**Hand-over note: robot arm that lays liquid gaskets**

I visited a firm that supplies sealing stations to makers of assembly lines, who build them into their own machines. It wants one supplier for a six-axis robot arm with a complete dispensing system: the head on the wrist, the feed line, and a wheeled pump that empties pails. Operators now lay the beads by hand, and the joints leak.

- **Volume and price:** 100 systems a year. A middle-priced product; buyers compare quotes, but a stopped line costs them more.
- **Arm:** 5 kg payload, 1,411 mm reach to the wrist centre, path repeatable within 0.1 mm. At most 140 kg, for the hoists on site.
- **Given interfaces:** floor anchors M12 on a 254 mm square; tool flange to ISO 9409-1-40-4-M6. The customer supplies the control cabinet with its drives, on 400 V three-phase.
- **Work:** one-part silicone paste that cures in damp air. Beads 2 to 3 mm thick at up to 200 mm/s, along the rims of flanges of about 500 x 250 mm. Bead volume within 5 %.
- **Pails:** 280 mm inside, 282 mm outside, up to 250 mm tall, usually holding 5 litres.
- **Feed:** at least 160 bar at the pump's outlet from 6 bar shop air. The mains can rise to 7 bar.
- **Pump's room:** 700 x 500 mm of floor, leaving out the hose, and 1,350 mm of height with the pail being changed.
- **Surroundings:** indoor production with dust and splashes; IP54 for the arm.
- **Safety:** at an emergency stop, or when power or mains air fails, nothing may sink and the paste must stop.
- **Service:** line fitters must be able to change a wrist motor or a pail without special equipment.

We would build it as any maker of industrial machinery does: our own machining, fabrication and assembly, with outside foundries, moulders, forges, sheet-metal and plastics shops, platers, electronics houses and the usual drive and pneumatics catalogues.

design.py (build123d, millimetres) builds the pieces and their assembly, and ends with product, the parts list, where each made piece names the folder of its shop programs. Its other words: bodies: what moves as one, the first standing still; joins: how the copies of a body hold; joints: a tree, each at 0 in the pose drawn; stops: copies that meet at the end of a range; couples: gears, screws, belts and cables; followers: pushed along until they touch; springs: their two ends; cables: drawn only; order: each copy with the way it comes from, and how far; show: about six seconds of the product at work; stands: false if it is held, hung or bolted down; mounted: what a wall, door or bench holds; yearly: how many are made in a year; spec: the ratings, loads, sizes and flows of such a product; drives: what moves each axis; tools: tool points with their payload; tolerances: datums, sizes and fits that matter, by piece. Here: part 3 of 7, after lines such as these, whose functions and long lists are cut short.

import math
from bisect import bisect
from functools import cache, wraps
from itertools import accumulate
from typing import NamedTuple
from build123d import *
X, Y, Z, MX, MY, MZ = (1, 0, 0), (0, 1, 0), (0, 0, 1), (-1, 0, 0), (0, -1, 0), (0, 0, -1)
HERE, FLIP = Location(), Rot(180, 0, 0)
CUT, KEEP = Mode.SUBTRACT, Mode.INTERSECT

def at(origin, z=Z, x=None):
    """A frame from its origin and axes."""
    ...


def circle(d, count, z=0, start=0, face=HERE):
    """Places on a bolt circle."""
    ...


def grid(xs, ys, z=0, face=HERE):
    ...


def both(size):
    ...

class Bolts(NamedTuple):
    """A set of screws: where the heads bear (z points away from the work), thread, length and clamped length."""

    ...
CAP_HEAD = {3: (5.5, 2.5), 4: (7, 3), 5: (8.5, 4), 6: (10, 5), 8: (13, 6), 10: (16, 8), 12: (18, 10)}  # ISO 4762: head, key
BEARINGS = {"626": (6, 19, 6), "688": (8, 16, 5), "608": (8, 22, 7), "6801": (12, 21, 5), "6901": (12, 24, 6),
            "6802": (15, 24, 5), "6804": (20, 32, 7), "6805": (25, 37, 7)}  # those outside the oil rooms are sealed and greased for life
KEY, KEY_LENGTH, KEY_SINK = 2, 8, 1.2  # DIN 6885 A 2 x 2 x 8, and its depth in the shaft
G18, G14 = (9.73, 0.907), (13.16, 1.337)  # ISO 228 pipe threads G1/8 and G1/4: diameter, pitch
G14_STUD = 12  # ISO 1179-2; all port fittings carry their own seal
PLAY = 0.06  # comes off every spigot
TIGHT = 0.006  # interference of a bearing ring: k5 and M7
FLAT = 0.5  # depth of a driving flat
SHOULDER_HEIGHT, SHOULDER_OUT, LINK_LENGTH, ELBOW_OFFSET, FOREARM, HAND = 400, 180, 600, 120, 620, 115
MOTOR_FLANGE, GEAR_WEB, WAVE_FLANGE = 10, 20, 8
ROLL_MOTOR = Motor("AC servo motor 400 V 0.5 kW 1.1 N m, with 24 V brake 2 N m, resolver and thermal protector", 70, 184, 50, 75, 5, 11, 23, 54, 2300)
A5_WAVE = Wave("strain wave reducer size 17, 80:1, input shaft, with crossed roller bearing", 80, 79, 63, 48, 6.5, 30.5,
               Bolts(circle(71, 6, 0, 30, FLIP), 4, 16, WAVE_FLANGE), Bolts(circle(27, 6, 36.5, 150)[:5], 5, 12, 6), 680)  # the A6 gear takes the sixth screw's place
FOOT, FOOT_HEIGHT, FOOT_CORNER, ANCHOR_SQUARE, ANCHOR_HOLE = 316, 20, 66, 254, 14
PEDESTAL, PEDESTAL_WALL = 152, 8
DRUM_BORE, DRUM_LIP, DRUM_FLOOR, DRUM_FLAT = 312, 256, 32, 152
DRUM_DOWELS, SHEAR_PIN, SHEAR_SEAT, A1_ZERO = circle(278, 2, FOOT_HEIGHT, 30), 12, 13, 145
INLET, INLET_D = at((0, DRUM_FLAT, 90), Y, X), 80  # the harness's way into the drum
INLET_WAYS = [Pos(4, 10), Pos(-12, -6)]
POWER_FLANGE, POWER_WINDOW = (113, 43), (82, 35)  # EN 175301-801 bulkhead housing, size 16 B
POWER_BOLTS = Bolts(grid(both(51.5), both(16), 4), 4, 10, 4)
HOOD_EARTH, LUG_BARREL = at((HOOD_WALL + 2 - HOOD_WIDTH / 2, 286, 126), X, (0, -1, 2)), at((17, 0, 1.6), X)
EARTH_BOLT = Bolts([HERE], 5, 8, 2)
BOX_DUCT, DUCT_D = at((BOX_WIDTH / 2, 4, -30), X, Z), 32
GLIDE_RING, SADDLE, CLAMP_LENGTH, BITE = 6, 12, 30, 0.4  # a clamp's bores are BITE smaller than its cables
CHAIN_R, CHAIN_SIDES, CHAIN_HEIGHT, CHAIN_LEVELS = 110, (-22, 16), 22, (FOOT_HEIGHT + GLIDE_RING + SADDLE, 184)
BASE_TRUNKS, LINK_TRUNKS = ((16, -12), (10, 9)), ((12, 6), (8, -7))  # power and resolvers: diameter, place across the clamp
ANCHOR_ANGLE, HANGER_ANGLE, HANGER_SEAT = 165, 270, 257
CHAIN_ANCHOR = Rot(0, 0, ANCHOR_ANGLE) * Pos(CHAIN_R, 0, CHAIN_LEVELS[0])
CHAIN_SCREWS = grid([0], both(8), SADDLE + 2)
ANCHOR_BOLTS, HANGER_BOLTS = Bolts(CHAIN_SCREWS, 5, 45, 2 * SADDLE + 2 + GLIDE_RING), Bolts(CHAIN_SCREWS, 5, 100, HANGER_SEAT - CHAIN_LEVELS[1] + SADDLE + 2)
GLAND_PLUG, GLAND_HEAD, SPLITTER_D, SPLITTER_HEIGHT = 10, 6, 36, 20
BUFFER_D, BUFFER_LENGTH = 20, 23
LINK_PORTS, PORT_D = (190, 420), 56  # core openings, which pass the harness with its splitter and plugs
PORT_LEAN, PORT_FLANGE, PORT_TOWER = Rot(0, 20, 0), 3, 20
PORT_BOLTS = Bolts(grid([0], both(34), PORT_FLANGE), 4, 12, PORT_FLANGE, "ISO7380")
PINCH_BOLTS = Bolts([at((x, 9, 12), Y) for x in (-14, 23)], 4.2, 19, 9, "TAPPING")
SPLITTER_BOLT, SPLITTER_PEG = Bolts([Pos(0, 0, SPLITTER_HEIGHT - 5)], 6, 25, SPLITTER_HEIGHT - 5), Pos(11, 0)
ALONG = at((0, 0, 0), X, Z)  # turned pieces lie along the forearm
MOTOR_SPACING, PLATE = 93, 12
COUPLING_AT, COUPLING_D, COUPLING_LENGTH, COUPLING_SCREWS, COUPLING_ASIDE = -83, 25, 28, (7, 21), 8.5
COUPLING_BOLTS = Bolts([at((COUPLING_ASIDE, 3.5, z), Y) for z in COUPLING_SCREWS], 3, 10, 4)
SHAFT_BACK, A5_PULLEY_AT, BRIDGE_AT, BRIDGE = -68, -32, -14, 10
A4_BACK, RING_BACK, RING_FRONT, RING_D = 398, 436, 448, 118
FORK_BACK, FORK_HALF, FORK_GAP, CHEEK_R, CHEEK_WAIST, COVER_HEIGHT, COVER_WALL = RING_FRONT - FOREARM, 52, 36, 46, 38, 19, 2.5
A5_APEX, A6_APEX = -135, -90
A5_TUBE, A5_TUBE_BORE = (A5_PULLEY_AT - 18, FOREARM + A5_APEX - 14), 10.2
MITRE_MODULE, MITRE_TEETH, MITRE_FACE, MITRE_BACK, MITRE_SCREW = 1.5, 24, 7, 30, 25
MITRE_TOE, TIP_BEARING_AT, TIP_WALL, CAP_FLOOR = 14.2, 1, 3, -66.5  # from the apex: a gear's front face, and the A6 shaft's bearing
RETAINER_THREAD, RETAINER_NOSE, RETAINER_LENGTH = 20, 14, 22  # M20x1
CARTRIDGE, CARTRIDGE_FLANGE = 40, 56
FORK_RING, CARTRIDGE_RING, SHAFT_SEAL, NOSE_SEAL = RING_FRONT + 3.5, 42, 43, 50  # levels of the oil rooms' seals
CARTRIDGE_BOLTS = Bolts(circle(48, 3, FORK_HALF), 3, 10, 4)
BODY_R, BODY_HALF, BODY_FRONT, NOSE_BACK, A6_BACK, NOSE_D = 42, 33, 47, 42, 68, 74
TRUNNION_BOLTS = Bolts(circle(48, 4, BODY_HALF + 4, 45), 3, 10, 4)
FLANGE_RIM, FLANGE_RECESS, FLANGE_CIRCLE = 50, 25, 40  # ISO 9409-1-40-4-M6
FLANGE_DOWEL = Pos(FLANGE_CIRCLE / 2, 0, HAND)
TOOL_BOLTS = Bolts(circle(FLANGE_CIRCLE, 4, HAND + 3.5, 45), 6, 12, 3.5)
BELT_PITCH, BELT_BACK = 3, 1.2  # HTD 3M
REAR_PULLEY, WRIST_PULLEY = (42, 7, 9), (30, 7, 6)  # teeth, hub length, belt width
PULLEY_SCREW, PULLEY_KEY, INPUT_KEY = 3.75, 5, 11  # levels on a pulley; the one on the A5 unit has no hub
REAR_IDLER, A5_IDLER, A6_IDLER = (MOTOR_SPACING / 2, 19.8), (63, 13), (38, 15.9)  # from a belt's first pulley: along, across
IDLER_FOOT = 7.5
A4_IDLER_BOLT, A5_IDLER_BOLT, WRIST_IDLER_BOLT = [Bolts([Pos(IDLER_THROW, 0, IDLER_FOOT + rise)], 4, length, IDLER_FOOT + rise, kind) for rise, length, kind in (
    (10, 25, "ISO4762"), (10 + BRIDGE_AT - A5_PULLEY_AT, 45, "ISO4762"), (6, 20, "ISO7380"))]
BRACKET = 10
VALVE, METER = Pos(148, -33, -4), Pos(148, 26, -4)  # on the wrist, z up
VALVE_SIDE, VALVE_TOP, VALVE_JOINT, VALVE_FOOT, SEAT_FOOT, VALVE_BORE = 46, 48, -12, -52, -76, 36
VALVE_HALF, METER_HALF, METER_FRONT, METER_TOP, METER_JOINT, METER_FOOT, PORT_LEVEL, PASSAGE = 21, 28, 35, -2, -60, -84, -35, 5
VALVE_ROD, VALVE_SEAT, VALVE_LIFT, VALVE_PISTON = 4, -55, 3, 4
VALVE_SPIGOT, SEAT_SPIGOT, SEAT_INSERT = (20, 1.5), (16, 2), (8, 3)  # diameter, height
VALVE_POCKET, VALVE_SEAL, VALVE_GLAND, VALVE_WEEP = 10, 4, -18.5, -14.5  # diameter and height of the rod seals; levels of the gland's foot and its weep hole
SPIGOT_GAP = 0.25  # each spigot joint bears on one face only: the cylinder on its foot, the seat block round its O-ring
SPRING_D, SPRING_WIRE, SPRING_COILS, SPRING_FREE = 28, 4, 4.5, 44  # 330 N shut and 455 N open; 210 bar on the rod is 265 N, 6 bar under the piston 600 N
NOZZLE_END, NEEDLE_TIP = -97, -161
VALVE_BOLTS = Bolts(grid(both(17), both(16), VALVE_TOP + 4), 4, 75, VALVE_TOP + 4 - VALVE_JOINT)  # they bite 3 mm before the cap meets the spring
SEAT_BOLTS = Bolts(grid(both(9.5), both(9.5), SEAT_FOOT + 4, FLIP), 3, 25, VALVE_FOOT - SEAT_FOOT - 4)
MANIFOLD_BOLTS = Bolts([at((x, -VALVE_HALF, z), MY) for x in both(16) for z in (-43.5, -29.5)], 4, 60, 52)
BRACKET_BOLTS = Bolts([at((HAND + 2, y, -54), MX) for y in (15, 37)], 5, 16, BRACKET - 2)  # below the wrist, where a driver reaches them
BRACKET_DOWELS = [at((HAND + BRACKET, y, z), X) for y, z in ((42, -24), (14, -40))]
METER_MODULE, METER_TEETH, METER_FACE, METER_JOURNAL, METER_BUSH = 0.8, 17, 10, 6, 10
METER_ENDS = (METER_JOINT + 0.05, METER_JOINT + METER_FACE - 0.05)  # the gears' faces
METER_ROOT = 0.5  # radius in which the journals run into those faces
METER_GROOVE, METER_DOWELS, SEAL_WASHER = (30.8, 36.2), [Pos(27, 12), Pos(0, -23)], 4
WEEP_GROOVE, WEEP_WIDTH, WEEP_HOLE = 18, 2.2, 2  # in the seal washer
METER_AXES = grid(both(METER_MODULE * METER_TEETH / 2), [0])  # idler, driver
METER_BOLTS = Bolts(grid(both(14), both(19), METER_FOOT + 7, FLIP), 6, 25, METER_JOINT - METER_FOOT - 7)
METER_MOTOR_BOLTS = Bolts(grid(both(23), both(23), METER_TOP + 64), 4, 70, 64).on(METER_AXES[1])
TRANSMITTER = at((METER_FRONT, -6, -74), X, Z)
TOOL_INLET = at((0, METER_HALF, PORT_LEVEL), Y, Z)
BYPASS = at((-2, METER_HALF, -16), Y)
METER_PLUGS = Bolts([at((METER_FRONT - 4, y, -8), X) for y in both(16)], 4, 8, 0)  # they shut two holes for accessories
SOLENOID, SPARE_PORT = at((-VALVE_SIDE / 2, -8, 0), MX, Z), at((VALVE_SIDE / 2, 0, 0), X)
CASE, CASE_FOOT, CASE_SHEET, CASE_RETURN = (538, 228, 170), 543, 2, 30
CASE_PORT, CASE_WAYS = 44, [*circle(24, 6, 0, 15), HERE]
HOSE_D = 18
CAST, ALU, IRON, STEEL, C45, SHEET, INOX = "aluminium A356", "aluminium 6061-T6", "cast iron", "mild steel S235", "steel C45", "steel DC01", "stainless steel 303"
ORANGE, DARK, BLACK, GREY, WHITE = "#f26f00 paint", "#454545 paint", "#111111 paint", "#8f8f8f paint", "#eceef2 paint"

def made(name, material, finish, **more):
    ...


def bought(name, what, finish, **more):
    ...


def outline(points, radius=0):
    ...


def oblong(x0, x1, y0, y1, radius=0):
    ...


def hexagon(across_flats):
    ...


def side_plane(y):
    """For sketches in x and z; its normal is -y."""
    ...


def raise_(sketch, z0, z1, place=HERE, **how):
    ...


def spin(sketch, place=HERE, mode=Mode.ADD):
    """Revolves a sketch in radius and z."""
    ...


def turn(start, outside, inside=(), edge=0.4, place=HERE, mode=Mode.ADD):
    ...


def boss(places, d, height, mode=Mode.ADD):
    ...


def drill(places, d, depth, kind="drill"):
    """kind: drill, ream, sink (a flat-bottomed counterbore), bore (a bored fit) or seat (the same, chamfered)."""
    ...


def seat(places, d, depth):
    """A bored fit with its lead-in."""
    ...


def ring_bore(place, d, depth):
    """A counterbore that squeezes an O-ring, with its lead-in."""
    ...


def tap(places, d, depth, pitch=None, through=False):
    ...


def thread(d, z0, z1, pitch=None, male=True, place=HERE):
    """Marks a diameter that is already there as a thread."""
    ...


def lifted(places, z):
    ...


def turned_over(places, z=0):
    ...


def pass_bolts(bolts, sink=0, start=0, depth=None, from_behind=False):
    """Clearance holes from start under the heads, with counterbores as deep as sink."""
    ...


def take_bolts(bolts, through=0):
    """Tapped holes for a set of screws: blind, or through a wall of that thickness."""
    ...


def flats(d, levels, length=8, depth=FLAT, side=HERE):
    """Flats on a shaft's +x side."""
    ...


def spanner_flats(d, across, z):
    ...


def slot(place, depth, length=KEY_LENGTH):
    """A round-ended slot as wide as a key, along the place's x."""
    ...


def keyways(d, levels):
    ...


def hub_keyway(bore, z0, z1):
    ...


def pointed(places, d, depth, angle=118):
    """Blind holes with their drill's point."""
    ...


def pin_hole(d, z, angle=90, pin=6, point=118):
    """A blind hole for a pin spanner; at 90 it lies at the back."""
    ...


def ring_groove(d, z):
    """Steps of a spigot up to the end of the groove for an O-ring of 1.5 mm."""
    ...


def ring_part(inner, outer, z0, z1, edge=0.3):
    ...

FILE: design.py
def clamp_coupling(bellows):
    """Each hub is slit, and a screw across the slit draws it shut."""
    middle = COUPLING_LENGTH / 2
    folds = [(COUPLING_D - (7 if k % 2 else 1), middle + k - 2.5) for k in range(1, 6)] if bellows else []
    with BuildPart() as part:
        turn(0, [(COUPLING_D, middle - 2.5), *folds, (COUPLING_D, COUPLING_LENGTH)],
             [(ROLL_MOTOR.shaft, middle - 2.5 * bellows), (17 if bellows else 8, middle + 2.5), (8, COUPLING_LENGTH)], 0.3)
        for z0, z1 in ((0, middle - 2.5), (middle + 2.5, COUPLING_LENGTH)):
            raise_(oblong(0, COUPLING_D, -0.5, 0.5), z0, z1, mode=CUT)
        if not bellows:
            for z in both(2):
                raise_(oblong(0, COUPLING_D, *both(COUPLING_D)), middle + z - 0.5, middle + z + 0.5, mode=CUT)
        pass_bolts(COUPLING_BOLTS, sink=9)
        take_bolts(COUPLING_BOLTS, through=11)
    return part.part


make_coupling = bought("Coupling", "rigid clamp coupling 25 x 28, bores 11 and 8, 8 N m", "blackened steel", material=C45)(lambda: clamp_coupling(False))
make_bellows_coupling = bought("Bellows coupling", "metal bellows coupling 25 x 28 with clamp hubs, bores 11 and 8, 4 N m", "aluminium", grams=32)(lambda: clamp_coupling(True))


@bought("Parallel key", "parallel key DIN 6885 A 2 x 2 x 8", "steel", material=C45)
def make_parallel_key():
    with BuildPart() as part:
        with BuildSketch(Plane.XY.offset(-KEY_SINK)):
            SlotOverall(KEY_LENGTH, KEY)
        extrude(amount=KEY)
    return part.part


@made("Pulley shaft", C45, "steel")
def make_pulley_shaft():
    collar = BRIDGE_AT + BEARINGS["608"][2]
    with BuildPart() as part:
        turn(SHAFT_BACK, [(8 + TIGHT, collar), (11, collar + 8)])
        keyways(8, [z - PULLEY_KEY for z in (A5_PULLEY_AT, BRIDGE_AT)])
    return part.part


@made("A6 shaft", "hardened shaft steel", "steel")
def make_a6_shaft():
    """Bushes and seal run on the bar's skin, 60 HRC and ground to h6. A nut draws bearing, spacer and gear against its shoulder; the bellows coupling takes up its growth."""
    apex = FOREARM + A6_APEX
    with BuildPart() as part:
        turn(SHAFT_BACK, [(8, apex - MITRE_BACK), (6 + TIGHT, apex - TIP_BEARING_AT - 1.5), (5, apex + 6.5)], edge=0.2)
        thread(5, apex - TIP_BEARING_AT, apex + 6.5)
        keyways(6, [apex - MITRE_SCREW])
    return part.part


@made("Bearing retainer", "brass C360", "brass")
def make_bearing_retainer():
    """Clamps the outer ring of the A6 shaft's bearing against the fork's shoulder; brass grows with the fork. A blade across its slots turns it."""
    outer = BEARINGS["626"][1]
    with BuildPart() as part:
        turn(0, [(outer - 0.5, RETAINER_NOSE), (RETAINER_THREAD, RETAINER_LENGTH)], [(outer - 3, RETAINER_LENGTH)], 0.2)
        thread(RETAINER_THREAD, RETAINER_NOSE, RETAINER_LENGTH, 1)
        for x in both(outer / 2 - 0.5):
            slot(Pos(x, 0, RETAINER_LENGTH), 2, 8)
    return part.part


@made("Pinion spacer", C45, "steel")
def make_pinion_spacer():
    return ring_part(6.1, 9, TIP_BEARING_AT + BEARINGS["626"][2], MITRE_TOE, 0.2)


@made("Nose spacer", C45, "steel")
def make_nose_spacer():
    return ring_part(8.1, 11, MITRE_BACK, NOSE_BACK, 0.2)


@made("Cross shaft", C45, "steel")
def make_cross_shaft():
    """Its collar, hardened and plunge ground, lies between the two bearings and runs in the seal."""
    width = BEARINGS["688"][2]
    with BuildPart() as part:
        turn(14, [(8 + TIGHT, MITRE_BACK + width), (10, FORK_HALF - width), (8 + TIGHT, FORK_HALF + 15)], edge=0.3)
        keyways(8, [MITRE_SCREW, FORK_HALF + PULLEY_KEY])
    return part.part


@made("A5 tube", "structural steel S355", "steel")
def make_a5_tube():
    back, front = A5_TUBE
    with BuildPart() as part:
        turn(back, [(15 + TIGHT, front)], [(11, back + 8), (A5_TUBE_BORE, front - 11), (11, front - 3), (12, front)], 0.3)
        keyways(15, [A5_PULLEY_AT - PULLEY_KEY, FOREARM + A5_APEX - MITRE_SCREW])
    return part.part


@made("A4 tube", "structural steel S355", "steel")
def make_a4_tube():
    back, front = A5_PULLEY_AT + BEARINGS["6802"][2] + 0.5, A4_BACK + 20
    with BuildPart() as part:
        turn(back, [(20 + TIGHT, BRIDGE_AT + BEARINGS["6804"][2]), (22, A4_BACK - 14), (20 - 0.03, front)], [(16, front)])
        keyways(20, [BRIDGE_AT - PULLEY_KEY])
        flats(20, [front - 15.5], 33, 0.8)
    return part.part


def shaft_sleeve(start, outside):
    """Holds a cross shaft in two bearings, one pressed in from each end, with the seal between them."""
    _, outer, width = BEARINGS["688"]
    turn(start, outside, [(outer - TIGHT, MITRE_BACK + width), (outer - 3, SHAFT_SEAL), (outer - 2, FORK_HALF - width), (outer - TIGHT, FORK_HALF)], 0.3)


@made("Bevel cartridge", ALU, "aluminium")
def make_bevel_cartridge():
    with BuildPart() as part:
        shaft_sleeve(MITRE_BACK, [*ring_groove(CARTRIDGE, CARTRIDGE_RING), (CARTRIDGE - PLAY, FORK_HALF - CARTRIDGE_BOLTS.grip), (CARTRIDGE_FLANGE, FORK_HALF)])
        pass_bolts(CARTRIDGE_BOLTS)
    return part.part


@made("Trunnion", C45, "blackened steel")
def make_trunnion():
    journal, _, width = BEARINGS["6805"]
    with BuildPart() as part:
        shaft_sleeve(MITRE_BACK, [(CARTRIDGE - PLAY, BODY_HALF), (CARTRIDGE_FLANGE, BODY_HALF + TRUNNION_BOLTS.grip), (journal + 3, FORK_HALF - 2 - width), (journal + TIGHT, FORK_HALF)])
        pass_bolts(TRUNNION_BOLTS)
    return part.part


@made("Bearing cap", ALU, "aluminium")
def make_bearing_cap():
    _, outer, width = BEARINGS["6805"]
    with BuildPart() as part:
        turn(0, [(A5_WAVE.flange, WAVE_FLANGE), (A5_WAVE.body - PLAY, width + 4)], [(outer - 3, 2), (outer - TIGHT, width + 4)])
        pass_bolts(A5_WAVE.case_bolts)
    return part.part


def mitre_gear(bore):
    """The apex of the pitch cone is the origin."""
    m, cone = MITRE_MODULE, MITRE_MODULE * MITRE_TEETH / math.sqrt(2)
    inner = (cone - MITRE_FACE) / cone

    def section(share, height):
        return share * (cone + height) / math.sqrt(2), share * (cone - height) / math.sqrt(2)

    def gap(share):
        flank = [((math.pi * m / 4 + 0.04 + 0.41 * h + 0.07 * h * h) * share, h * share) for h in (-1.25 * m, 0, 1.3 * m)]
        other = [(-w, h) for w, h in flank]
        with BuildSketch() as sketch:
            with BuildLine():
                ThreePointArc(*flank)
                ThreePointArc(*other)
                Line(flank[0], other[0])
                Line(flank[2], other[2])
            make_face()
        r, z = section(share, 0)
        return Plane((r, 0, z), x_dir=MY, z_dir=(1, 0, 1)) * sketch.sketch

    toe, heel, hub = section(inner, -1.5 * m), section(1, -2 * m), bore / 2 + 5
    with BuildPart() as cutter:
        loft([gap(inner - 0.05), gap(1.05)])
    with BuildPart() as part:
        spin(outline([(bore / 2, MITRE_TOE), (toe[0], MITRE_TOE), section(inner, m), section(1, m), heel, (hub, heel[1]), (hub, MITRE_BACK - 0.5),
                      (bore / 2 + 1.2, MITRE_BACK - 0.5), (bore / 2 + 1.2, MITRE_BACK), (bore / 2, MITRE_BACK)]))
        with PolarLocations(0, MITRE_TEETH):
            add(cutter.part, mode=CUT)
        hub_keyway(bore, 0, MITRE_BACK)
        tap([at((hub, 0, MITRE_SCREW), X)], 4, 6, through=True)
    return part.part


@bought("Nose mitre gear", "spiral mitre gear m1.5 z24, right hand, bore 8 with keyway, hardened and ground", "blackened steel", material="case-hardening steel 16MnCr5")
def make_nose_mitre_gear():
    return mitre_gear(8)


@bought("Mitre gear", "spiral mitre gear m1.5 z24, left hand, bore 8 with keyway, hardened and ground", "blackened steel", material="case-hardening steel 16MnCr5")
def make_mitre_gear():
    return mitre_gear(8)


@bought("Tube mitre gear", "spiral mitre gear m1.5 z24, right hand, bore 15 with keyway, hardened and ground", "blackened steel", material="case-hardening steel 16MnCr5")
def make_tube_mitre_gear():
    return mitre_gear(15)


@bought("Tip mitre gear", "spiral mitre gear m1.5 z24, right hand, bore 6 with keyway, hardened and ground", "blackened steel", material="case-hardening steel 16MnCr5")
def make_tip_mitre_gear():
    return mitre_gear(6)


def pulley_d(size):
    return size[0] * BELT_PITCH / math.pi - 0.76


def pulley(size, bore, screw, hub=True, pocket=None):
    """pocket: the bearing that is sunk into its far face."""
    teeth, hub_length, belt = size
    d, top = pulley_d(size), hub_length + belt + 2
    inside = [(bore, top - BEARINGS[pocket][2]), (BEARINGS[pocket][1] - TIGHT, top)] if pocket else [(bore, top)]
    with BuildPart() as part:
        turn(0 if hub else hub_length, [(bore + 2.4, 0.5), (bore + 10, hub_length)] * hub + [(d + 4, hub_length + 0.7), (d, top - 0.7), (d + 4, top)], inside, 0)
        boss(circle(d - 0.6, teeth, hub_length + 0.7), 1.8, belt + 0.6, CUT)
        hub_keyway(bore, 0, top)
        if hub:
            tap([at((bore / 2 + 5, 0, PULLEY_SCREW), X)], screw, 6, through=True)
        else:
            tap([at((d / 2, 0, INPUT_KEY), X)], screw, (d - bore) / 2, through=True)
    return part.part


@bought("Motor pulley", "toothed pulley HTD 3M z42, bore 8 with keyway", "aluminium", material=ALU)
def make_motor_pulley():
    return pulley(REAR_PULLEY, 8, 4)


@bought("A4 pulley", "toothed pulley HTD 3M z42, bore 20 with keyway and bearing seat 24 x 5", "aluminium", material=ALU)
def make_a4_pulley():
    return pulley(REAR_PULLEY, 20, 4, pocket="6802")


@bought("A5 pulley", "toothed pulley HTD 3M z42, bore 15 with keyway", "aluminium", material=ALU)
def make_a5_pulley():
    return pulley(REAR_PULLEY, 15, 4)


@bought("Wrist pulley", "toothed pulley HTD 3M z30, bore 8 with keyway", "aluminium", material=ALU)
def make_wrist_pulley():
    return pulley(WRIST_PULLEY, 8, 3)


@bought("Input pulley", "toothed pulley HTD 3M z30 without hub, bore 8 with keyway", "aluminium", material=ALU)
def make_input_pulley():
    return pulley(WRIST_PULLEY, 8, 3, hub=False)


def belt_loop(r, span, idler, idler_r):
    """Round two pulleys and under the idler."""
    idler, ends = Vector(idler), []
    with BuildSketch() as sketch:
        with BuildLine():
            for centre, side in ((Vector(0, 0), 1), (Vector(span, 0), -1)):
                line = idler - centre
                normal = line.normalized().rotate(Axis.Z, side * math.degrees(math.acos((r + idler_r) / line.length)))
                ends.append(idler - normal * idler_r)
                ThreePointArc(centre + (0, -r), centre + (-side * r, 0), centre + normal * r)
                Line(centre + normal * r, ends[-1])
            ThreePointArc(ends[0], idler + (0, -idler_r), ends[1])
            Line((0, -r), (span, -r))
        make_face()
    return sketch.sketch


def toothed_belt(size, span, idler, roller):
    r, idler_r, low = pulley_d(size) / 2, BEARINGS[roller][1] / 2, size[1] + 1
    with BuildPart() as part:
        extrude(Pos(0, 0, low) * belt_loop(r + BELT_BACK, span, idler, idler_r), size[2], Z)
        extrude(Pos(0, 0, low) * belt_loop(r, span, idler, idler_r + BELT_BACK), size[2], Z, mode=CUT)
    return part.part


@bought("Motor belt", "toothed belt HTD 315-3M-9", "black rubber", material="rubber CR")
def make_motor_belt():
    return toothed_belt(REAR_PULLEY, MOTOR_SPACING, REAR_IDLER, "6801")


@bought("A5 belt", "toothed belt HTD 363-3M-6", "black rubber", material="rubber CR")
def make_a5_belt():
    return toothed_belt(WRIST_PULLEY, -A5_APEX, A5_IDLER, "6901")


@bought("A6 belt", "toothed belt HTD 273-3M-6", "black rubber", material="rubber CR")
def make_a6_belt():
    return toothed_belt(WRIST_PULLEY, -A6_APEX, A6_IDLER, "6901")


def eccentric(bolt, width):
    """Carries the bearings that run on a belt's back. A pin in its side turns it about its screw until the belt is tight; the screw then clamps it."""
    with BuildPart() as part:
        turn(0, [(14.5, bolt.grip - width), (12 + TIGHT, bolt.grip)], edge=0.3)
        pass_bolts(bolt)
        pin_hole(14.5, IDLER_FOOT / 2, 180, 3)
    return part.part


@made("A4 tensioner", C45, "blackened steel")
def make_a4_tensioner():
    return eccentric(A4_IDLER_BOLT, 2 * BEARINGS["6801"][2])


@made("A5 tensioner", C45, "blackened steel")
def make_a5_tensioner():
    return eccentric(A5_IDLER_BOLT, 2 * BEARINGS["6801"][2])


@made("Wrist tensioner", C45, "blackened steel")
def make_wrist_tensioner():
    return eccentric(WRIST_IDLER_BOLT, BEARINGS["6901"][2])


def ball_bearing(size):
    """Functions for its inner and outer ring."""
    bore, outer, width = BEARINGS[size]
    middle = bore + 0.35 * (outer - bore)
    return (bought(f"Inner ring {size}", f"BEARING {size}", "steel")(lambda: ring_part(bore, middle - 0.05, 0, width, 0.2)),
            bought(f"Outer ring {size}", f"BEARING {size}", "steel")(lambda: ring_part(middle + 0.05, outer, 0, width, 0.2)))


make_inner_ring_688, make_outer_ring_688 = ball_bearing("688")
make_inner_ring_608, make_outer_ring_608 = ball_bearing("608")
make_inner_ring_626, make_outer_ring_626 = ball_bearing("626")
make_inner_ring_6801, make_outer_ring_6801 = ball_bearing("6801")
make_inner_ring_6901, make_outer_ring_6901 = ball_bearing("6901")
make_inner_ring_6802, make_outer_ring_6802 = ball_bearing("6802")
make_inner_ring_6804, make_outer_ring_6804 = ball_bearing("6804")
make_inner_ring_6805, make_outer_ring_6805 = ball_bearing("6805")


@bought("Shaft bush", "oil-filled sintered bush 8 x 11 x 8", "bronze", material="sintered bronze")
def make_shaft_bush():
    return ring_part(8.06, 11.05, 0, 8, 0.2)


@bought("Steady bush", "oil-filled sintered bush 8 x 10 x 12", "bronze", material="sintered bronze")
def make_steady_bush():
    """Bedded in oil-tolerant retaining compound, on a mandrel that holds it in line with both end seats until that has set."""
    return ring_part(8.06, 10, 0, 12, 0.2)


@bought("Oil plug", "taper screw plug DIN 906 M8x1", "blackened steel", material=C45)
def make_oil_plug():
    with BuildPart() as part:
        turn(-8, [(8, 0)])
        raise_(hexagon(4), -4, 0, mode=CUT)
        thread(8, -8, 0, 1)
    return part.part

@bought("Sealing cap", "rubber-coated sealing cap 22 x 4", "#d86400 plastic", material="rubber NBR")
def make_sealing_cap():
    with BuildPart() as part:
        turn(0, [(22.4, 4)])
    return part.part


# ---------------------------------------------------------------- buffers and harness fittings, bought
def buffer():
    with BuildPart() as part:
        turn(-8, [(6, 0), (BUFFER_D, BUFFER_LENGTH - 3), (BUFFER_D, BUFFER_LENGTH, BUFFER_D - 4)])
        thread(6, -8, 0)
    return part.part


make_dark_buffer = bought("Dark buffer", "stop buffer 20 x 23 with M6 stud, black polyurethane", "#303030 plastic", material="TPU", grams=14)(buffer)
make_pale_buffer = bought("Pale buffer", "stop buffer 20 x 23 with M6 stud, natural polyurethane", "#e2d4d4 plastic", material="TPU", grams=14)(buffer)


@bought("A5 buffer", "self-adhesive polyurethane stop pad 18 x 2.5", "#d86400 plastic", material="TPU", grams=1)
def make_a5_buffer():
    with BuildPart() as part:
        turn(0, [(18, 2.5)])
    return part.part


@bought("Data socket", "24 V supply inlet and data link: keyed circular connector M25, 12 poles", "nickel", grams=100)
def make_data_socket():
    with BuildPart() as part:
        turn(-14, [(25, 0), (32, 24)], [(0, 8), (26, 24)])
        raise_(hexagon(34), 0, 5)
        raise_(oblong(11, 14, -1.5, 1.5), 8, 22)  # key
        boss(circle(16, 8, 8, 22.5), 2, 10)
        thread(25, -14, 0)
    return part.part


@bought("Motor socket", "power inlet for motors and brakes: keyed heavy-duty connector size 16 B, 32 crimp contacts and leading earth, 500 V 16 A", "#8f8f8f paint", grams=260)
def make_motor_socket():
    (length, width), (window, narrow) = POWER_FLANGE, POWER_WINDOW
    with BuildPart() as part:
        raise_(oblong(*both(length / 2), *both(width / 2), 4), 0, POWER_BOLTS.grip)
        raise_(oblong(-46.5, 46.5, *both(width / 2), 4), 0, 29)
        raise_(oblong(*both(window / 2 - 1), *both(narrow / 2 - 0.5), 5.5), -14, 0)
        raise_(oblong(-36, 36, -16, 16, 2), 12, 29, mode=CUT)
        boss(grid(range(-28, 29, 8), (-10.5, -3.5, 3.5, 10.5), 12), 2.5, 12)
        boss([at((side * 46, 0, 20), (side, 0, 0)) for side in both(1)], 6, 5)  # studs for the plug's locking lever
        pass_bolts(POWER_BOLTS)
    return part.part


@bought("Harness splitter", "moulded harness splitter with steel sleeve for an M6 screw and locating peg, 630 V 16 A", "black plastic", grams=90)
def make_harness_splitter():
    with BuildPart() as part:
        turn(0, [(SPLITTER_D, SPLITTER_HEIGHT)])
        turn(-3, [(4, 0)], edge=0.3, place=SPLITTER_PEG)
        pass_bolts(SPLITTER_BOLT, sink=SPLITTER_HEIGHT - SPLITTER_BOLT.grip)
    return part.part


def harness_gland():
    with BuildPart() as part:
        turn(-GLAND_PLUG, [(DUCT_D + 1.6, 0), (DUCT_D + 8, GLAND_HEAD)], edge=1)
    return part.part


make_harness_gland = bought("Harness gland", "moulded harness gland and breakout 32, 630 V 16 A", "black rubber", material="rubber NBR")(harness_gland)


@bought("Box gland", "slit multi-way cable gland 32, closes round leads that have their plugs", "black rubber", material="rubber NBR")
def make_box_gland():
    with BuildPart() as part:
        add(harness_gland())
        raise_(oblong(6, DUCT_D, -0.1, 0.1), -GLAND_PLUG, GLAND_HEAD, mode=CUT)
    return part.part


def grommet(d, wall, bore=()):
    turn(-wall - 2.5, [(d, -wall, d + 3), (d + 0.6, 0), (d + 8, 2)], bore, 0)


@bought("Inlet grommet", "slit two-way cable grommet 80 x 18, for cables of 16 and 10", "black rubber", material="rubber NBR")
def make_inlet_grommet():
    """Shuts the connector housing off from the drum."""
    with BuildPart() as part:
        turn(-10, [(INLET_D + 1.6, 8)], edge=1)
        for (d, _), way_in in zip(BASE_TRUNKS, INLET_WAYS):
            drill(lifted([way_in], 8), d, 18)
    return part.part


@bought("Case grommet", "slit seven-way cable grommet with strain relief 44 x 2", "black rubber", material="rubber NBR")
def make_case_grommet():
    with BuildPart() as part:
        grommet(CASE_PORT, CASE_SHEET)
        for place, d in zip(CASE_WAYS, (6, 4, 6, 6, 6, 6, 4)):
            drill(lifted([place], 2), d, 7)
    return part.part


@bought("Earth lug", "earth ring terminal M5 with captive serrated washer, 2.5 mm2", "nickel", material="copper", grams=2)
def make_earth_lug():
    with BuildPart() as part:
        raise_(oblong(-5, 9, -5, 5, 4.5), -1, 0)
        boss([LUG_BARREL], 5, -10)
        boss([HERE], 9.5, -EARTH_BOLT.grip)
        boss([HERE], 5.3, -EARTH_BOLT.grip, CUT)
    return part.part


@bought("Key plug", "push-in blanking plug 4", "#f26f00 plastic", material="rubber EPDM")
def make_key_plug():
    with BuildPart() as part:
        turn(-10, [(4.6, 0), (6.5, 1)], edge=0.3)
    return part.part


# ---------------------------------------------------------------- the harness's clamps and guides
@made("Glide ring", "acetal (POM)", "white plastic")
def make_glide_ring():
    """The cable chain's lower run lies on it, between the pedestal and the drum's turned lip."""
    with BuildPart() as part:
        turn(FOOT_HEIGHT, [(DRUM_LIP - 1, FOOT_HEIGHT + GLIDE_RING)], [(PEDESTAL + 29, FOOT_HEIGHT + GLIDE_RING)], 0)
        pass_bolts(ANCHOR_BOLTS.on(CHAIN_ANCHOR), start=ANCHOR_BOLTS.grip - GLIDE_RING)
    return part.part


def trunk_saddle(z0, z1):
    """One half of a clamp for both trunks, which run along y."""
    raise_(oblong(*CHAIN_SIDES, *both(CLAMP_LENGTH / 2), 1), z0, z1)
    for d, x in BASE_TRUNKS:
        turn(0, [(d + 1, 2, d - BITE), (d - BITE, CLAMP_LENGTH - 2), (d - BITE, CLAMP_LENGTH, d + 1)], edge=0, place=at((x, -CLAMP_LENGTH / 2, 0), Y), mode=CUT)
    pass_bolts(HANGER_BOLTS)


@made("Trunk cap", "PA12", "black plastic")
def make_trunk_cap():
    with BuildPart() as part:
        trunk_saddle(0, SADDLE)
    return part.part


@made("Chain anchor", "PA12", "black plastic")
def make_chain_anchor():
    """Holds the trunks at the chain's fixed end, so that no pull reaches the sockets."""
    with BuildPart() as part:
        trunk_saddle(-SADDLE, 0)
    return part.part


@made("Chain hanger", "PA12", "black plastic")
def make_chain_hanger():
    """Hangs from the column beside the A1 reducer, and leads the chain's moving end round."""
    top = CHAIN_LEVELS[1] - HANGER_SEAT
    with BuildPart() as part:
        raise_(oblong(-8, CHAIN_SIDES[1], *both(CLAMP_LENGTH / 2), 1), top + 6, -SADDLE)
        for place in CHAIN_SCREWS:
            turn(top, [(13.5, top + 7)], place=Pos(0, place.position.Y))
        trunk_saddle(-SADDLE, 0)
    return part.part


def chain_end(side):
    """The end bracket, which lies on the clamp's cap, with the first link."""
    (x0, x1), mouth = CHAIN_SIDES, side * (CLAMP_LENGTH / 2 + 0.5)
    with BuildPart() as part:
        extrude(side_plane(mouth) * oblong(x0, x1 - 1, -CHAIN_HEIGHT / 2, SADDLE + 2), -8 * side)
        extrude(side_plane(mouth) * oblong(x0 + 1.5, x1 - 2, -8.5, 8.5), -8 * side, mode=CUT)
        raise_(oblong(x0, x1 - 1, *both(abs(mouth))), SADDLE, SADDLE + 2)
        pass_bolts(ANCHOR_BOLTS, depth=2)
    return part.part


make_chain_fixed_end = bought("Chain fixed end", "rotary cable carrier 38 x 22, R73, reverse radius 110, 0.65 m, with its fixed end bracket", "black plastic", grams=15)(lambda: chain_end(1))
make_chain_moving_end = bought("Chain moving end", "moving end bracket for rotary cable carrier 38 x 22", "black plastic", grams=15)(lambda: chain_end(-1))


def port_half(side):
    """Half of the collar that shuts a port of the link and grips both trunks. At the elbow it leans them away from the wrist motors' sweep."""
    with BuildPart() as part:
        turn(-6, [(PORT_D - 2, 0), (PORT_D + 8, PORT_FLANGE)], [(PORT_D - 8, 0), (0, PORT_FLANGE)])
        raise_(oblong(-5, 5, -39, 39, 4.5), 0, PORT_FLANGE)
        raise_(oblong(-19, 28, -12, PINCH_BOLTS.grip, 2), 0, PORT_TOWER)
        for d, x in LINK_TRUNKS:
            boss([PORT_LEAN * Pos(x, 0, -10)], d - BITE, 2 * PORT_TOWER + 10, CUT)
        pass_bolts(PORT_BOLTS)
        pass_bolts(PINCH_BOLTS)
        drill(lifted(PINCH_BOLTS.places, -PINCH_BOLTS.grip), 3.4, 12)
        raise_(oblong(*both(PORT_D), *sorted((0, side * PORT_D))), -PORT_D, PORT_D, mode=KEEP)
    return part.part


@made("Port clamp", "PA12", "black plastic")
def make_port_clamp():
    return port_half(-1)


@made("Port cap", "PA12", "black plastic")
def make_port_cap():
    return port_half(1)


# ---------------------------------------------------------------- screws, pins and seals, bought
@cache
def screw(kind, d, length):
    with BuildPart() as part:
        if kind == "ISO4026":
            turn(-length, [(d, 0)], edge=0.3)
            raise_(hexagon(d / 2), -2, 0, mode=CUT)
        elif kind == "ISO4762":
            head, key = CAP_HEAD[d]
            turn(-length, [(d, 0), (head, 0.9 * d), (head, d, head - 0.2 * d)], edge=0)
            raise_(hexagon(key), 0.45 * d, d, mode=CUT)
        else:
            height = (0.55 if kind == "ISO7380" else 0.8) * d
            turn(-length, [(d, 0), (1.9 * d, 0.2 * height), (1.9 * d, 0.7 * height, 1.5 * d), (1.5 * d, height, 0.9 * d)], edge=0)
            raise_(hexagon(0.6 * d), 0.3 * height, height, mode=CUT)
    return part.part


def set_screws(hubs, d=4):
    """Set screws that bear on the keys: each hub is (frame, level, shaft diameter)."""
    return Bolts([frame * at((shaft / 2 - KEY_SINK + KEY + 4, 0, z), X) for frame, z, shaft in hubs], d, 4, 0, "ISO4026")


def copies(part, places, frame=HERE):
    return [frame * place * part for place in places]


def dowel(d, length):
    with BuildPart() as part:
        turn(0, [(d, length)])
    return part.part


make_plate_dowel = bought("Plate dowel", "ISO2338 5x16", "steel")(lambda: dowel(5, 16))
make_meter_dowel = bought("Meter dowel", "ISO2338 4x10", "steel")(lambda: dowel(4, 10))
make_flange_dowel = bought("Flange dowel", "ISO2338 6x12", "steel")(lambda: dowel(6, 12))
make_shear_dowel = bought("Shear dowel", "ISO8734 12x28", "steel")(lambda: dowel(SHEAR_PIN, 28))
make_housing_dowel = bought("Housing dowel", "ISO2338 6x16", "steel")(lambda: dowel(6, 16))


def lock_nut(d, across_flats, height):
    with BuildPart() as part:
        extrude(hexagon(across_flats), height)
        turn(height, [(0.94 * across_flats, height + 0.3 * d, 0.8 * across_flats)], edge=0)
        boss([HERE], d, 2 * height, CUT)
    return part.part


make_nut_m5 = bought("Nut M5", "ISO7040 M5", "zinc steel")(lambda: lock_nut(5, 8, 4.7))
make_nut_m8 = bought("Nut M8", "ISO7040 M8", "stainless steel")(lambda: lock_nut(8, 13, 6.8))
make_nut_m10 = bought("Nut M10", "ISO7040 M10", "zinc steel")(lambda: lock_nut(10, 16, 8.4))


def o_ring(name, bore, cord):
    def build():
        with BuildPart() as part:
            Torus((bore + cord) / 2, cord / 2)
        return part.part

    return bought(name, f"ORING {bore}x{cord}", "black rubber", material="rubber NBR")(build)


# ---------------------------------------------------------------- needle valve and gear meter
@made("Tool bracket", ALU, "#141414 anodised")
def make_tool_bracket():
    with BuildPart() as part:
        raise_(outline([(-30, -30), (6, -64), (54, -64), (54, 28), (-30, 28)], 6), HAND, HAND + BRACKET, Location(Plane.YZ))
        turn(HAND - 3, [(FLANGE_RECESS - PLAY, HAND)], edge=0, place=ALONG)
        pass_bolts(TOOL_BOLTS.on(ALONG), sink=BRACKET - TOOL_BOLTS.grip)
        drill([ALONG * FLANGE_DOWEL * FLIP], 6.03, BRACKET, "ream")
        pass_bolts(BRACKET_BOLTS, sink=BRACKET - BRACKET_BOLTS.grip)
        drill(turned_over(BRACKET_DOWELS, -BRACKET), 4.02, BRACKET, "ream")
    return part.part


def seal_pocket(place, d, depth=4):
    drill([place], d, depth, "seat")


@made("Valve cylinder", ALU, "#141414 anodised")
def make_valve_cylinder():
    with BuildPart() as part:
        raise_(oblong(*both(VALVE_SIDE / 2), *both(VALVE_SIDE / 2), 4), VALVE_JOINT, VALVE_TOP)
        seat([Pos(0, 0, VALVE_TOP)], VALVE_BORE, VALVE_TOP + 4)
        drill([Pos(0, 0, VALVE_JOINT + 8)], VALVE_POCKET, VALVE_SEAL, "sink")
        seat([Pos(0, 0, VALVE_JOINT) * FLIP], VALVE_SPIGOT[0], VALVE_SPIGOT[1] + SPIGOT_GAP)
        drill([Pos(0, 0, VALVE_JOINT) * FLIP], VALVE_ROD + 0.3, 4)  # this web backs the gland and the air seal
        pass_bolts(VALVE_BOLTS, start=4, depth=31)
        pass_bolts(VALVE_BOLTS, start=34, from_behind=True)
        tap([SOLENOID, SPARE_PORT], 5, 7, through=True)
    return part.part


@made("Valve cap", ALU, "aluminium")
def make_valve_cap():
    with BuildPart() as part:
        raise_(oblong(*both(VALVE_SIDE / 2), *both(VALVE_SIDE / 2), 4), VALVE_TOP, VALVE_TOP + 4)
        boss([Pos(0, 0, VALVE_TOP)], 26, 6)
        drill([Pos(0, 0, VALVE_TOP + 6)], 18, 2, "sink")
        pass_bolts(VALVE_BOLTS, depth=4)
        drill([Pos(2 - VALVE_BORE / 2, 0, VALVE_TOP + 4)], 2, 4)  # vents the spring's room
    return part.part


@made("Valve piston", "brass C360", "brass")
def make_valve_piston():
    """It floats on its O-ring, so that the rod alone guides it."""
    z, d, stem = VALVE_PISTON, VALVE_BORE - 0.3, SPRING_D - 2 * SPRING_WIRE - 1
    with BuildPart() as part:
        turn(z, [(d, z + 2.6), (VALVE_BORE - 3.4, z + 5.4), (d, z + 8), (stem, VALVE_TOP - VALVE_LIFT)])
        tap([Pos(0, 0, z) * FLIP], 3, 9)
        spanner_flats(stem, 17, VALVE_TOP - 12)
    return part.part


@made("Valve rod", "stainless steel 420", "stainless steel")
def make_valve_rod():
    """Held in a collet, it takes the piston up to its shoulder before both go in."""
    with BuildPart() as part:
        turn(VALVE_SEAT - 1, [(1.5, VALVE_SEAT + 1.5, VALVE_ROD), (VALVE_ROD, VALVE_PISTON), (2.3, VALVE_PISTON + 2.2), (3, VALVE_PISTON + 8)], edge=0)
        thread(3, VALVE_PISTON + 2.2, VALVE_PISTON + 8)
    return part.part


@bought("Valve seat", "tungsten carbide valve seat 2.5 x 8 x 3", "steel")
def make_valve_seat():
    return ring_part(2.5, SEAT_INSERT[0] + 0.03, VALVE_SEAT - SEAT_INSERT[1], VALVE_SEAT, 0)


@made("Valve spring", "spring steel", "steel")
def make_valve_spring():
    return ring_part(SPRING_D - 2 * SPRING_WIRE, SPRING_D, 0, VALVE_TOP - VALVE_PISTON - 8, 0)


@made("Valve body", ALU, "aluminium")
def make_valve_body():
    top = VALVE_JOINT + VALVE_SPIGOT[1]
    with BuildPart() as part:
        raise_(oblong(*both(VALVE_SIDE / 2 - 1), *both(VALVE_HALF), 2), VALVE_FOOT, VALVE_JOINT)
        boss([Pos(0, 0, VALVE_JOINT)], VALVE_SPIGOT[0] - PLAY, VALVE_SPIGOT[1])
        seal_pocket(Pos(0, 0, top), VALVE_POCKET, top - VALVE_GLAND + VALVE_SEAL + 0.5)
        drill([Pos(0, 0, VALVE_JOINT)], VALVE_ROD + 0.03, 17, "ream")
        drill([at((VALVE_SIDE / 2 - 1, 0, VALVE_WEEP), X)], 2.5, 18)
        seat([Pos(0, 0, VALVE_FOOT) * FLIP], *SEAT_SPIGOT)
        drill([Pos(0, 0, VALVE_FOOT) * FLIP], 8, 23, "sink")
        drill([at((0, VALVE_HALF, PORT_LEVEL), Y)], PASSAGE, VALVE_HALF - 2)
        take_bolts(VALVE_BOLTS)
        take_bolts(SEAT_BOLTS)
        pass_bolts(MANIFOLD_BOLTS, depth=2 * VALVE_HALF, from_behind=True)
    return part.part


@made("Valve gland", "phosphor bronze", "bronze")
def make_valve_gland():
    """Shuts the paste seal in, with gaps of 0.02. What leaks goes by its cross hole and groove to the body's weep hole, short of the air seal."""
    d, top = VALVE_POCKET - 0.04, VALVE_JOINT + VALVE_SPIGOT[1] + SPIGOT_GAP
    with BuildPart() as part:
        turn(VALVE_GLAND, [(d, VALVE_WEEP - 1.25), (8, VALVE_WEEP + 1.25), (d, top)], edge=0)
        drill([Pos(0, 0, top)], VALVE_ROD + 0.03, top - VALVE_GLAND, "ream")
        drill([at((4, 0, VALVE_WEEP), X)], 2, 8)
    return part.part


@made("Seat block", INOX, "stainless steel")
def make_seat_block():
    top, floor = VALVE_FOOT + SEAT_SPIGOT[1], VALVE_SEAT - SEAT_INSERT[1]
    with BuildPart() as part:
        raise_(oblong(-14.5, 14.5, -14.5, 14.5, 1.5), SEAT_FOOT, VALVE_FOOT - SPIGOT_GAP)
        boss([Pos(0, 0, top)], SEAT_SPIGOT[0] - PLAY, -SEAT_SPIGOT[1] - SPIGOT_GAP)
        drill([Pos(0, 0, top)], 12.4, 1.2, "sink")
        drill([Pos(0, 0, top)], SEAT_INSERT[0], top - floor, "bore")
        drill([Pos(0, 0, SEAT_FOOT) * FLIP], 2.5, floor - SEAT_FOOT)
        ring_bore(Pos(0, 0, SEAT_FOOT) * FLIP, 8.5, 2)
        tap([Pos(0, 0, SEAT_FOOT) * FLIP], 8, 12, 1)
        pass_bolts(SEAT_BOLTS, sink=4)
    return part.part


@made("Nozzle", INOX, "stainless steel")
def make_nozzle():
    top = SEAT_FOOT + 10
    with BuildPart() as part:
        turn(NOZZLE_END, [(10, SEAT_FOOT), (6.1, SEAT_FOOT + 2), (8, top)], edge=0.2)
        drill([Pos(0, 0, top)], 3, top - NOZZLE_END - 7)
        tap([Pos(0, 0, NOZZLE_END) * FLIP], 5, 7.5)
        thread(8, SEAT_FOOT + 2, top, 1)
        spanner_flats(10, 8, SEAT_FOOT - 8)
    return part.part


@bought("Needle", "dispensing needle 14 gauge x 49, M5 hub with seal, 250 bar", "stainless steel", material="stainless steel 304", grams=5)
def make_needle():
    with BuildPart() as part:
        turn(NEEDLE_TIP, [(2.1, NOZZLE_END - 15), (4.5, NOZZLE_END - 4, 6.5), (6.5, NOZZLE_END), (5, NOZZLE_END + 6)], edge=0)
        raise_(hexagon(7), NOZZLE_END - 4, NOZZLE_END)
        boss([Pos(0, 0, NEEDLE_TIP)], 1.6, NOZZLE_END + 6 - NEEDLE_TIP, CUT)
        thread(5, NOZZLE_END, NOZZLE_END + 6)
    return part.part


@made("Manifold", ALU, "aluminium")
def make_manifold():
    far = MANIFOLD_BOLTS.grip - VALVE_HALF
    with BuildPart() as part:
        extrude(side_plane(far) * oblong(-21, 21, PORT_LEVEL - 14, PORT_LEVEL + 11, 2), far - VALVE_HALF)
        ports = [at((0, far, PORT_LEVEL), Y), at((0, VALVE_HALF, PORT_LEVEL), MY)]
        drill(ports, 9.4, 1.2, "sink")
        drill(ports[:1], PASSAGE, far - VALVE_HALF)
        pass_bolts(MANIFOLD_BOLTS, start=2 * VALVE_HALF, from_behind=True)
    return part.part


@made("Meter body", ALU, "aluminium")
def make_meter_body():
    below = turned_over(METER_AXES, METER_JOINT)
    with BuildPart() as part:
        with BuildSketch(Plane.XY.offset(METER_JOINT)) as plan:
            add(oblong(-VALVE_SIDE / 2, METER_FRONT, *both(METER_HALF)))
            chamfer(plan.vertices().group_by(Axis.X)[-1], 5)
            fillet(plan.vertices().group_by(Axis.X)[0], 4)
        extrude(amount=METER_TOP - METER_JOINT)
        pointed(grid([0], both(6), METER_JOINT, FLIP), PASSAGE, BYPASS.position.Z + 1 - METER_JOINT, 140)
        drill(below, METER_MODULE * (METER_TEETH + 2) + 0.1, METER_FACE, "seat")
        drill(lifted(below, -METER_FACE), METER_BUSH, METER_BUSH, "bore")
        drill(below[1:], METER_JOURNAL + 0.3, METER_TOP - METER_JOINT - SEAL_WASHER - 4)
        tap([BYPASS], G18[0], 9, G18[1])
        drill([BYPASS], 7, METER_HALF + 12, "ream")
        drill([at((METER_FRONT, 0, METER_TOP - 2.5), X)], 2.5, 19)  # shows a leak past the shaft seal
        drill(lifted(METER_PLUGS.places, 4), 8, 4, "sink")
        take_bolts(METER_PLUGS)
        drill([METER.inverse() * place * FLIP for place in BRACKET_DOWELS], 4, 5, "ream")
        drill(lifted(METER_AXES[1:], METER_TOP), 20, SEAL_WASHER, "seat")
        seal_pocket(METER_AXES[1] * Pos(0, 0, METER_TOP - SEAL_WASHER), 12)
        drill(turned_over(METER_DOWELS, METER_JOINT), 4, 6, "ream")
        drill([at((0, side * METER_HALF, PORT_LEVEL), (0, side, 0)) for side in both(1)], PASSAGE - 0.5, METER_HALF - 6)
        tap([TOOL_INLET], G14[0], G14_STUD + 2, G14[1])
        take_bolts(MANIFOLD_BOLTS.on(METER.inverse() * VALVE))
        take_bolts(BRACKET_BOLTS.on(METER.inverse()))
        take_bolts(METER_BOLTS)
        take_bolts(METER_MOTOR_BOLTS)
    return part.part


@made("Meter foot", ALU, "aluminium")
def make_meter_foot():
    with BuildPart() as part:
        raise_(oblong(-VALVE_SIDE / 2, METER_FRONT, *both(METER_HALF), 12), METER_FOOT, METER_JOINT)
        drill(lifted(METER_AXES, METER_JOINT), METER_BUSH, METER_BUSH, "bore")
        drill(lifted(METER_DOWELS, METER_JOINT), 4.02, 6, "ream")
        turn(METER_JOINT - 1.5, [(METER_GROOVE[1], METER_JOINT)], [(METER_GROOVE[0], METER_JOINT)], 0, mode=CUT)
        drill([Pos(0, -6, METER_JOINT)], 3, METER_JOINT - TRANSMITTER.position.Z)
        tap([TRANSMITTER], G14[0], G14_STUD + 2, G14[1])
        drill([TRANSMITTER], 4, METER_FRONT + 2)
        pass_bolts(METER_BOLTS, sink=7)
    return part.part


def meter_gear(top):
    """An involute pinion in one piece with its two journals."""
    m, teeth, pressure = METER_MODULE, METER_TEETH, math.radians(20)
    pitch, base = m * teeth / 2, m * teeth / 2 * math.cos(pressure)

    def flank(r, side):
        angle = math.acos(min(base / r, 1))
        half = (math.pi * m / 2 - 0.06) / (2 * pitch) + math.tan(pressure) - pressure - math.tan(angle) + angle
        return Vector(r, 0).rotate(Axis.Z, side * math.degrees(math.pi / teeth - half))

    with BuildSketch() as gap:
        with BuildLine():
            for side in both(1):
                ThreePointArc(flank(base, side), flank(pitch + 0.3 * m, side), flank(pitch + 1.2 * m, side))
            Polyline(flank(base, 1), flank(pitch - 1.25 * m, 1), flank(pitch - 1.25 * m, -1), flank(base, -1))
            Line(flank(pitch + 1.2 * m, 1), flank(pitch + 1.2 * m, -1))
        make_face()
    with BuildPart() as part:
        turn(METER_JOINT - METER_BUSH + 0.5, [(METER_JOURNAL - 0.04, METER_ENDS[0]), (2 * (pitch + m), METER_ENDS[1]), (METER_JOURNAL - 0.04, top)], edge=0.2)
        rims = part.edges().filter_by(GeomType.CIRCLE).filter_by_position(Axis.Z, METER_JOINT, METER_JOINT + METER_FACE)
        fillet(rims.group_by(SortBy.RADIUS)[0], METER_ROOT)
        extrude([place * gap.face() for place in circle(0, teeth, METER_JOINT, 180)], METER_FACE, Z, mode=CUT)
        if top > METER_TOP:
            flats(METER_JOURNAL, [top - 5], 12)
    return part.part


@made("Meter drive gear", "stainless steel 420", "stainless steel")
def make_meter_drive_gear():
    return meter_gear(METER_TOP + 12)


@made("Meter idler gear", "stainless steel 420", "stainless steel")
def make_meter_idler_gear():
    return meter_gear(METER_JOINT + METER_FACE + METER_BUSH - 0.5)


@bought("Meter bush", "tungsten carbide bush DIN 179 6 x 10 x 10", "steel")
def make_meter_bush():
    """Carries a journal, and on its end the gear's thrust; the lead-ins of its bore clear the journal's root."""
    mouth = METER_JOURNAL + 2 * METER_ROOT
    with BuildPart() as part:
        turn(0, [(METER_BUSH + 0.02, METER_BUSH)], [(mouth, METER_ROOT, METER_JOURNAL), (METER_JOURNAL, METER_BUSH - METER_ROOT), (METER_JOURNAL, METER_BUSH, mouth)], 0.2)
    return part.part


@bought("Bypass valve", "relief valve cartridge G1/8 with seals, opens at 15 bar, body 350 bar", "stainless steel", grams=18)
def make_bypass_valve():
    """Lets the paste back from the meter's outlet, at its nose, to the inlet, at its waist."""
    with BuildPart() as part:
        turn(-METER_HALF - 3, [(6.96, 3.5 - METER_HALF), (4, 8.5 - METER_HALF), (6.96, -7), (G18[0], 0)], edge=0.3)
        raise_(hexagon(12), 0, 5)
        boss([Pos(0, 0, -METER_HALF - 3)], 3, 5, CUT)
        thread(G18[0], -7, 0, G18[1])
    return part.part


@made("Seal washer", "phosphor bronze", "bronze")
def make_seal_washer():
    """Backs the shaft seal against the motor's face. What leaks goes by its cross holes and groove to the body's weep hole, short of the motor."""
    d, middle = 20 - PLAY, METER_TOP - SEAL_WASHER / 2
    with BuildPart() as part:
        turn(METER_TOP - SEAL_WASHER, [(d, middle - WEEP_WIDTH / 2), (WEEP_GROOVE, middle + WEEP_WIDTH / 2), (d, METER_TOP)], [(METER_JOURNAL + 0.2, METER_TOP)], 0.2)
        drill(circle(WEEP_GROOVE, 4, middle, face=Rot(0, 90, 0)), WEEP_HOLE, (WEEP_GROOVE - METER_JOURNAL) / 2 + 0.5)
    return part.part


METER_MOTOR = "geared servo motor 24 V 80 W, 3 N m, 200 rpm, with encoder and 4 N m brake, hollow shaft"  # 210 bar across the gears asks 2.3 N m


@bought("Meter motor", METER_MOTOR, BLACK, grams=760)
def make_meter_motor():
    with BuildPart() as part:
        raise_(oblong(*both(METER_HALF), *both(METER_HALF), 4), METER_TOP, METER_TOP + 64)
        raise_(outline([(x * a, y * b) for x, y in ((1, 1), (-1, 1), (-1, -1), (1, -1)) for a, b in ((27, 12), (12, 27))[::x * y]], 3), METER_TOP + 64, METER_TOP + 76, taper=8)
        boss([Pos(0, 0, METER_TOP)], 14.1, 40, CUT)
        pass_bolts(METER_MOTOR_BOLTS.on(METER_AXES[1].inverse()))
    return part.part


@bought("Meter motor shaft", METER_MOTOR, "steel", grams=40)
def make_meter_motor_shaft():
    with BuildPart() as part:
        turn(METER_TOP + 1.5, [(14, METER_TOP + 39.9)], [(METER_JOURNAL, METER_TOP + 13), (0, METER_TOP + 39.9)])
        raise_(oblong(METER_JOURNAL / 2 - FLAT, 4, -2.5, 2.5), METER_TOP + 2, METER_TOP + 13)
    return part.part


@bought("Pressure transmitter", "pressure transmitter 0-250 bar, 24 V, G1/4", "#2a72b8 plastic", grams=170)
def make_pressure_transmitter():
    face = Pos(0, 0, 98) * Rot(0, 30, 0)
    with BuildPart() as part:
        turn(30 - G14_STUD, [(G14[0], 30), (26, 36, 35), (35, 112)])
        boss([face], 60, 30, CUT)
        thread(G14[0], 30 - G14_STUD, 30, G14[1])
        boss([face * place for place in (Pos(12, -8), Pos(15, 0), Pos(12, 8))], 4.5, 2)  # keys
    return part.part


@bought("Transmitter nipple", "extension nipple G1/4 male to female, 400 bar", "stainless steel", grams=60)
def make_transmitter_nipple():
    with BuildPart() as part:
        turn(-G14_STUD, [(G14[0], 0), (18, 30)])
        raise_(hexagon(20), 0, 12)
        tap([Pos(0, 0, 30)], G14[0], G14_STUD + 2, G14[1])
        drill([Pos(0, 0, 30)], PASSAGE, 30 + G14_STUD)
        thread(G14[0], -G14_STUD, 0, G14[1])
    return part.part


@bought("Solenoid valve", "3/2 solenoid valve 24 V 1 W, M5 banjo", "black plastic", grams=45)
def make_solenoid_valve():
    with BuildPart() as part:
        turn(-5, [(5, 0)], [(2, 0)])
        raise_(oblong(-7, 40, -6, 6, 1.5), 0, 16)
        thread(5, -5, 0)
    return part.part


@bought("Port plug", "knurled blanking plug M5 with seal", "nickel", grams=10)
def make_port_plug():
    """Shuts the second port of the room under the piston."""
    with BuildPart() as part:
        turn(-5, [(5, 0), (14, 5), (4, 7)])
        thread(5, -5, 0)
    return part.part


def hose_end(knee, tail):
    """A G1/4 swivel elbow: knee is the frame of its outlet, tail the length from there to the ferrule's mouth."""
    rise = knee.position - Vector(0, 0, 14)
    leg = at((0, 0, 14), rise)
    with BuildPart() as part:
        turn(-G14_STUD, [(G14[0], 0), (17, 23)], edge=0.8)
        raise_(hexagon(20), 0, 6)
        raise_(hexagon(19), -3, rise.length + 9, leg)
        turn(-11, [(15, 0.6 * tail), (HOSE_D + 2, tail)], edge=1, place=knee)
        raise_(hexagon(19), 14, 26, knee)
        if tail > 80:
            raise_(hexagon(19), 30, 44, knee)
        boss([Pos(0, 0, -G14_STUD)], 7, G14_STUD + 16, CUT)
        boss([leg], 6, rise.length, CUT)
        boss([knee * Pos(0, 0, -4)], 8, tail + 4, CUT)
        thread(G14[0], -G14_STUD, 0, G14[1])
    return part.part


TOOL_KNEE, TOOL_TAIL, PUMP_KNEE, PUMP_TAIL = at((0, 0, 29), X, Z), 84, at((42, 0, 58), (-0.5, -0.75, 0.43)), 50
make_tool_hose_end = bought("Tool hose end", "swivel elbow G1/4 with hose ferrule, 280 bar", "stainless steel", grams=160)(lambda: hose_end(TOOL_KNEE, TOOL_TAIL))
make_pump_hose_end = bought("Pump hose end", "angled swivel G1/4 with hose ferrule, 280 bar", "stainless steel", grams=220)(lambda: hose_end(PUMP_KNEE, PUMP_TAIL))
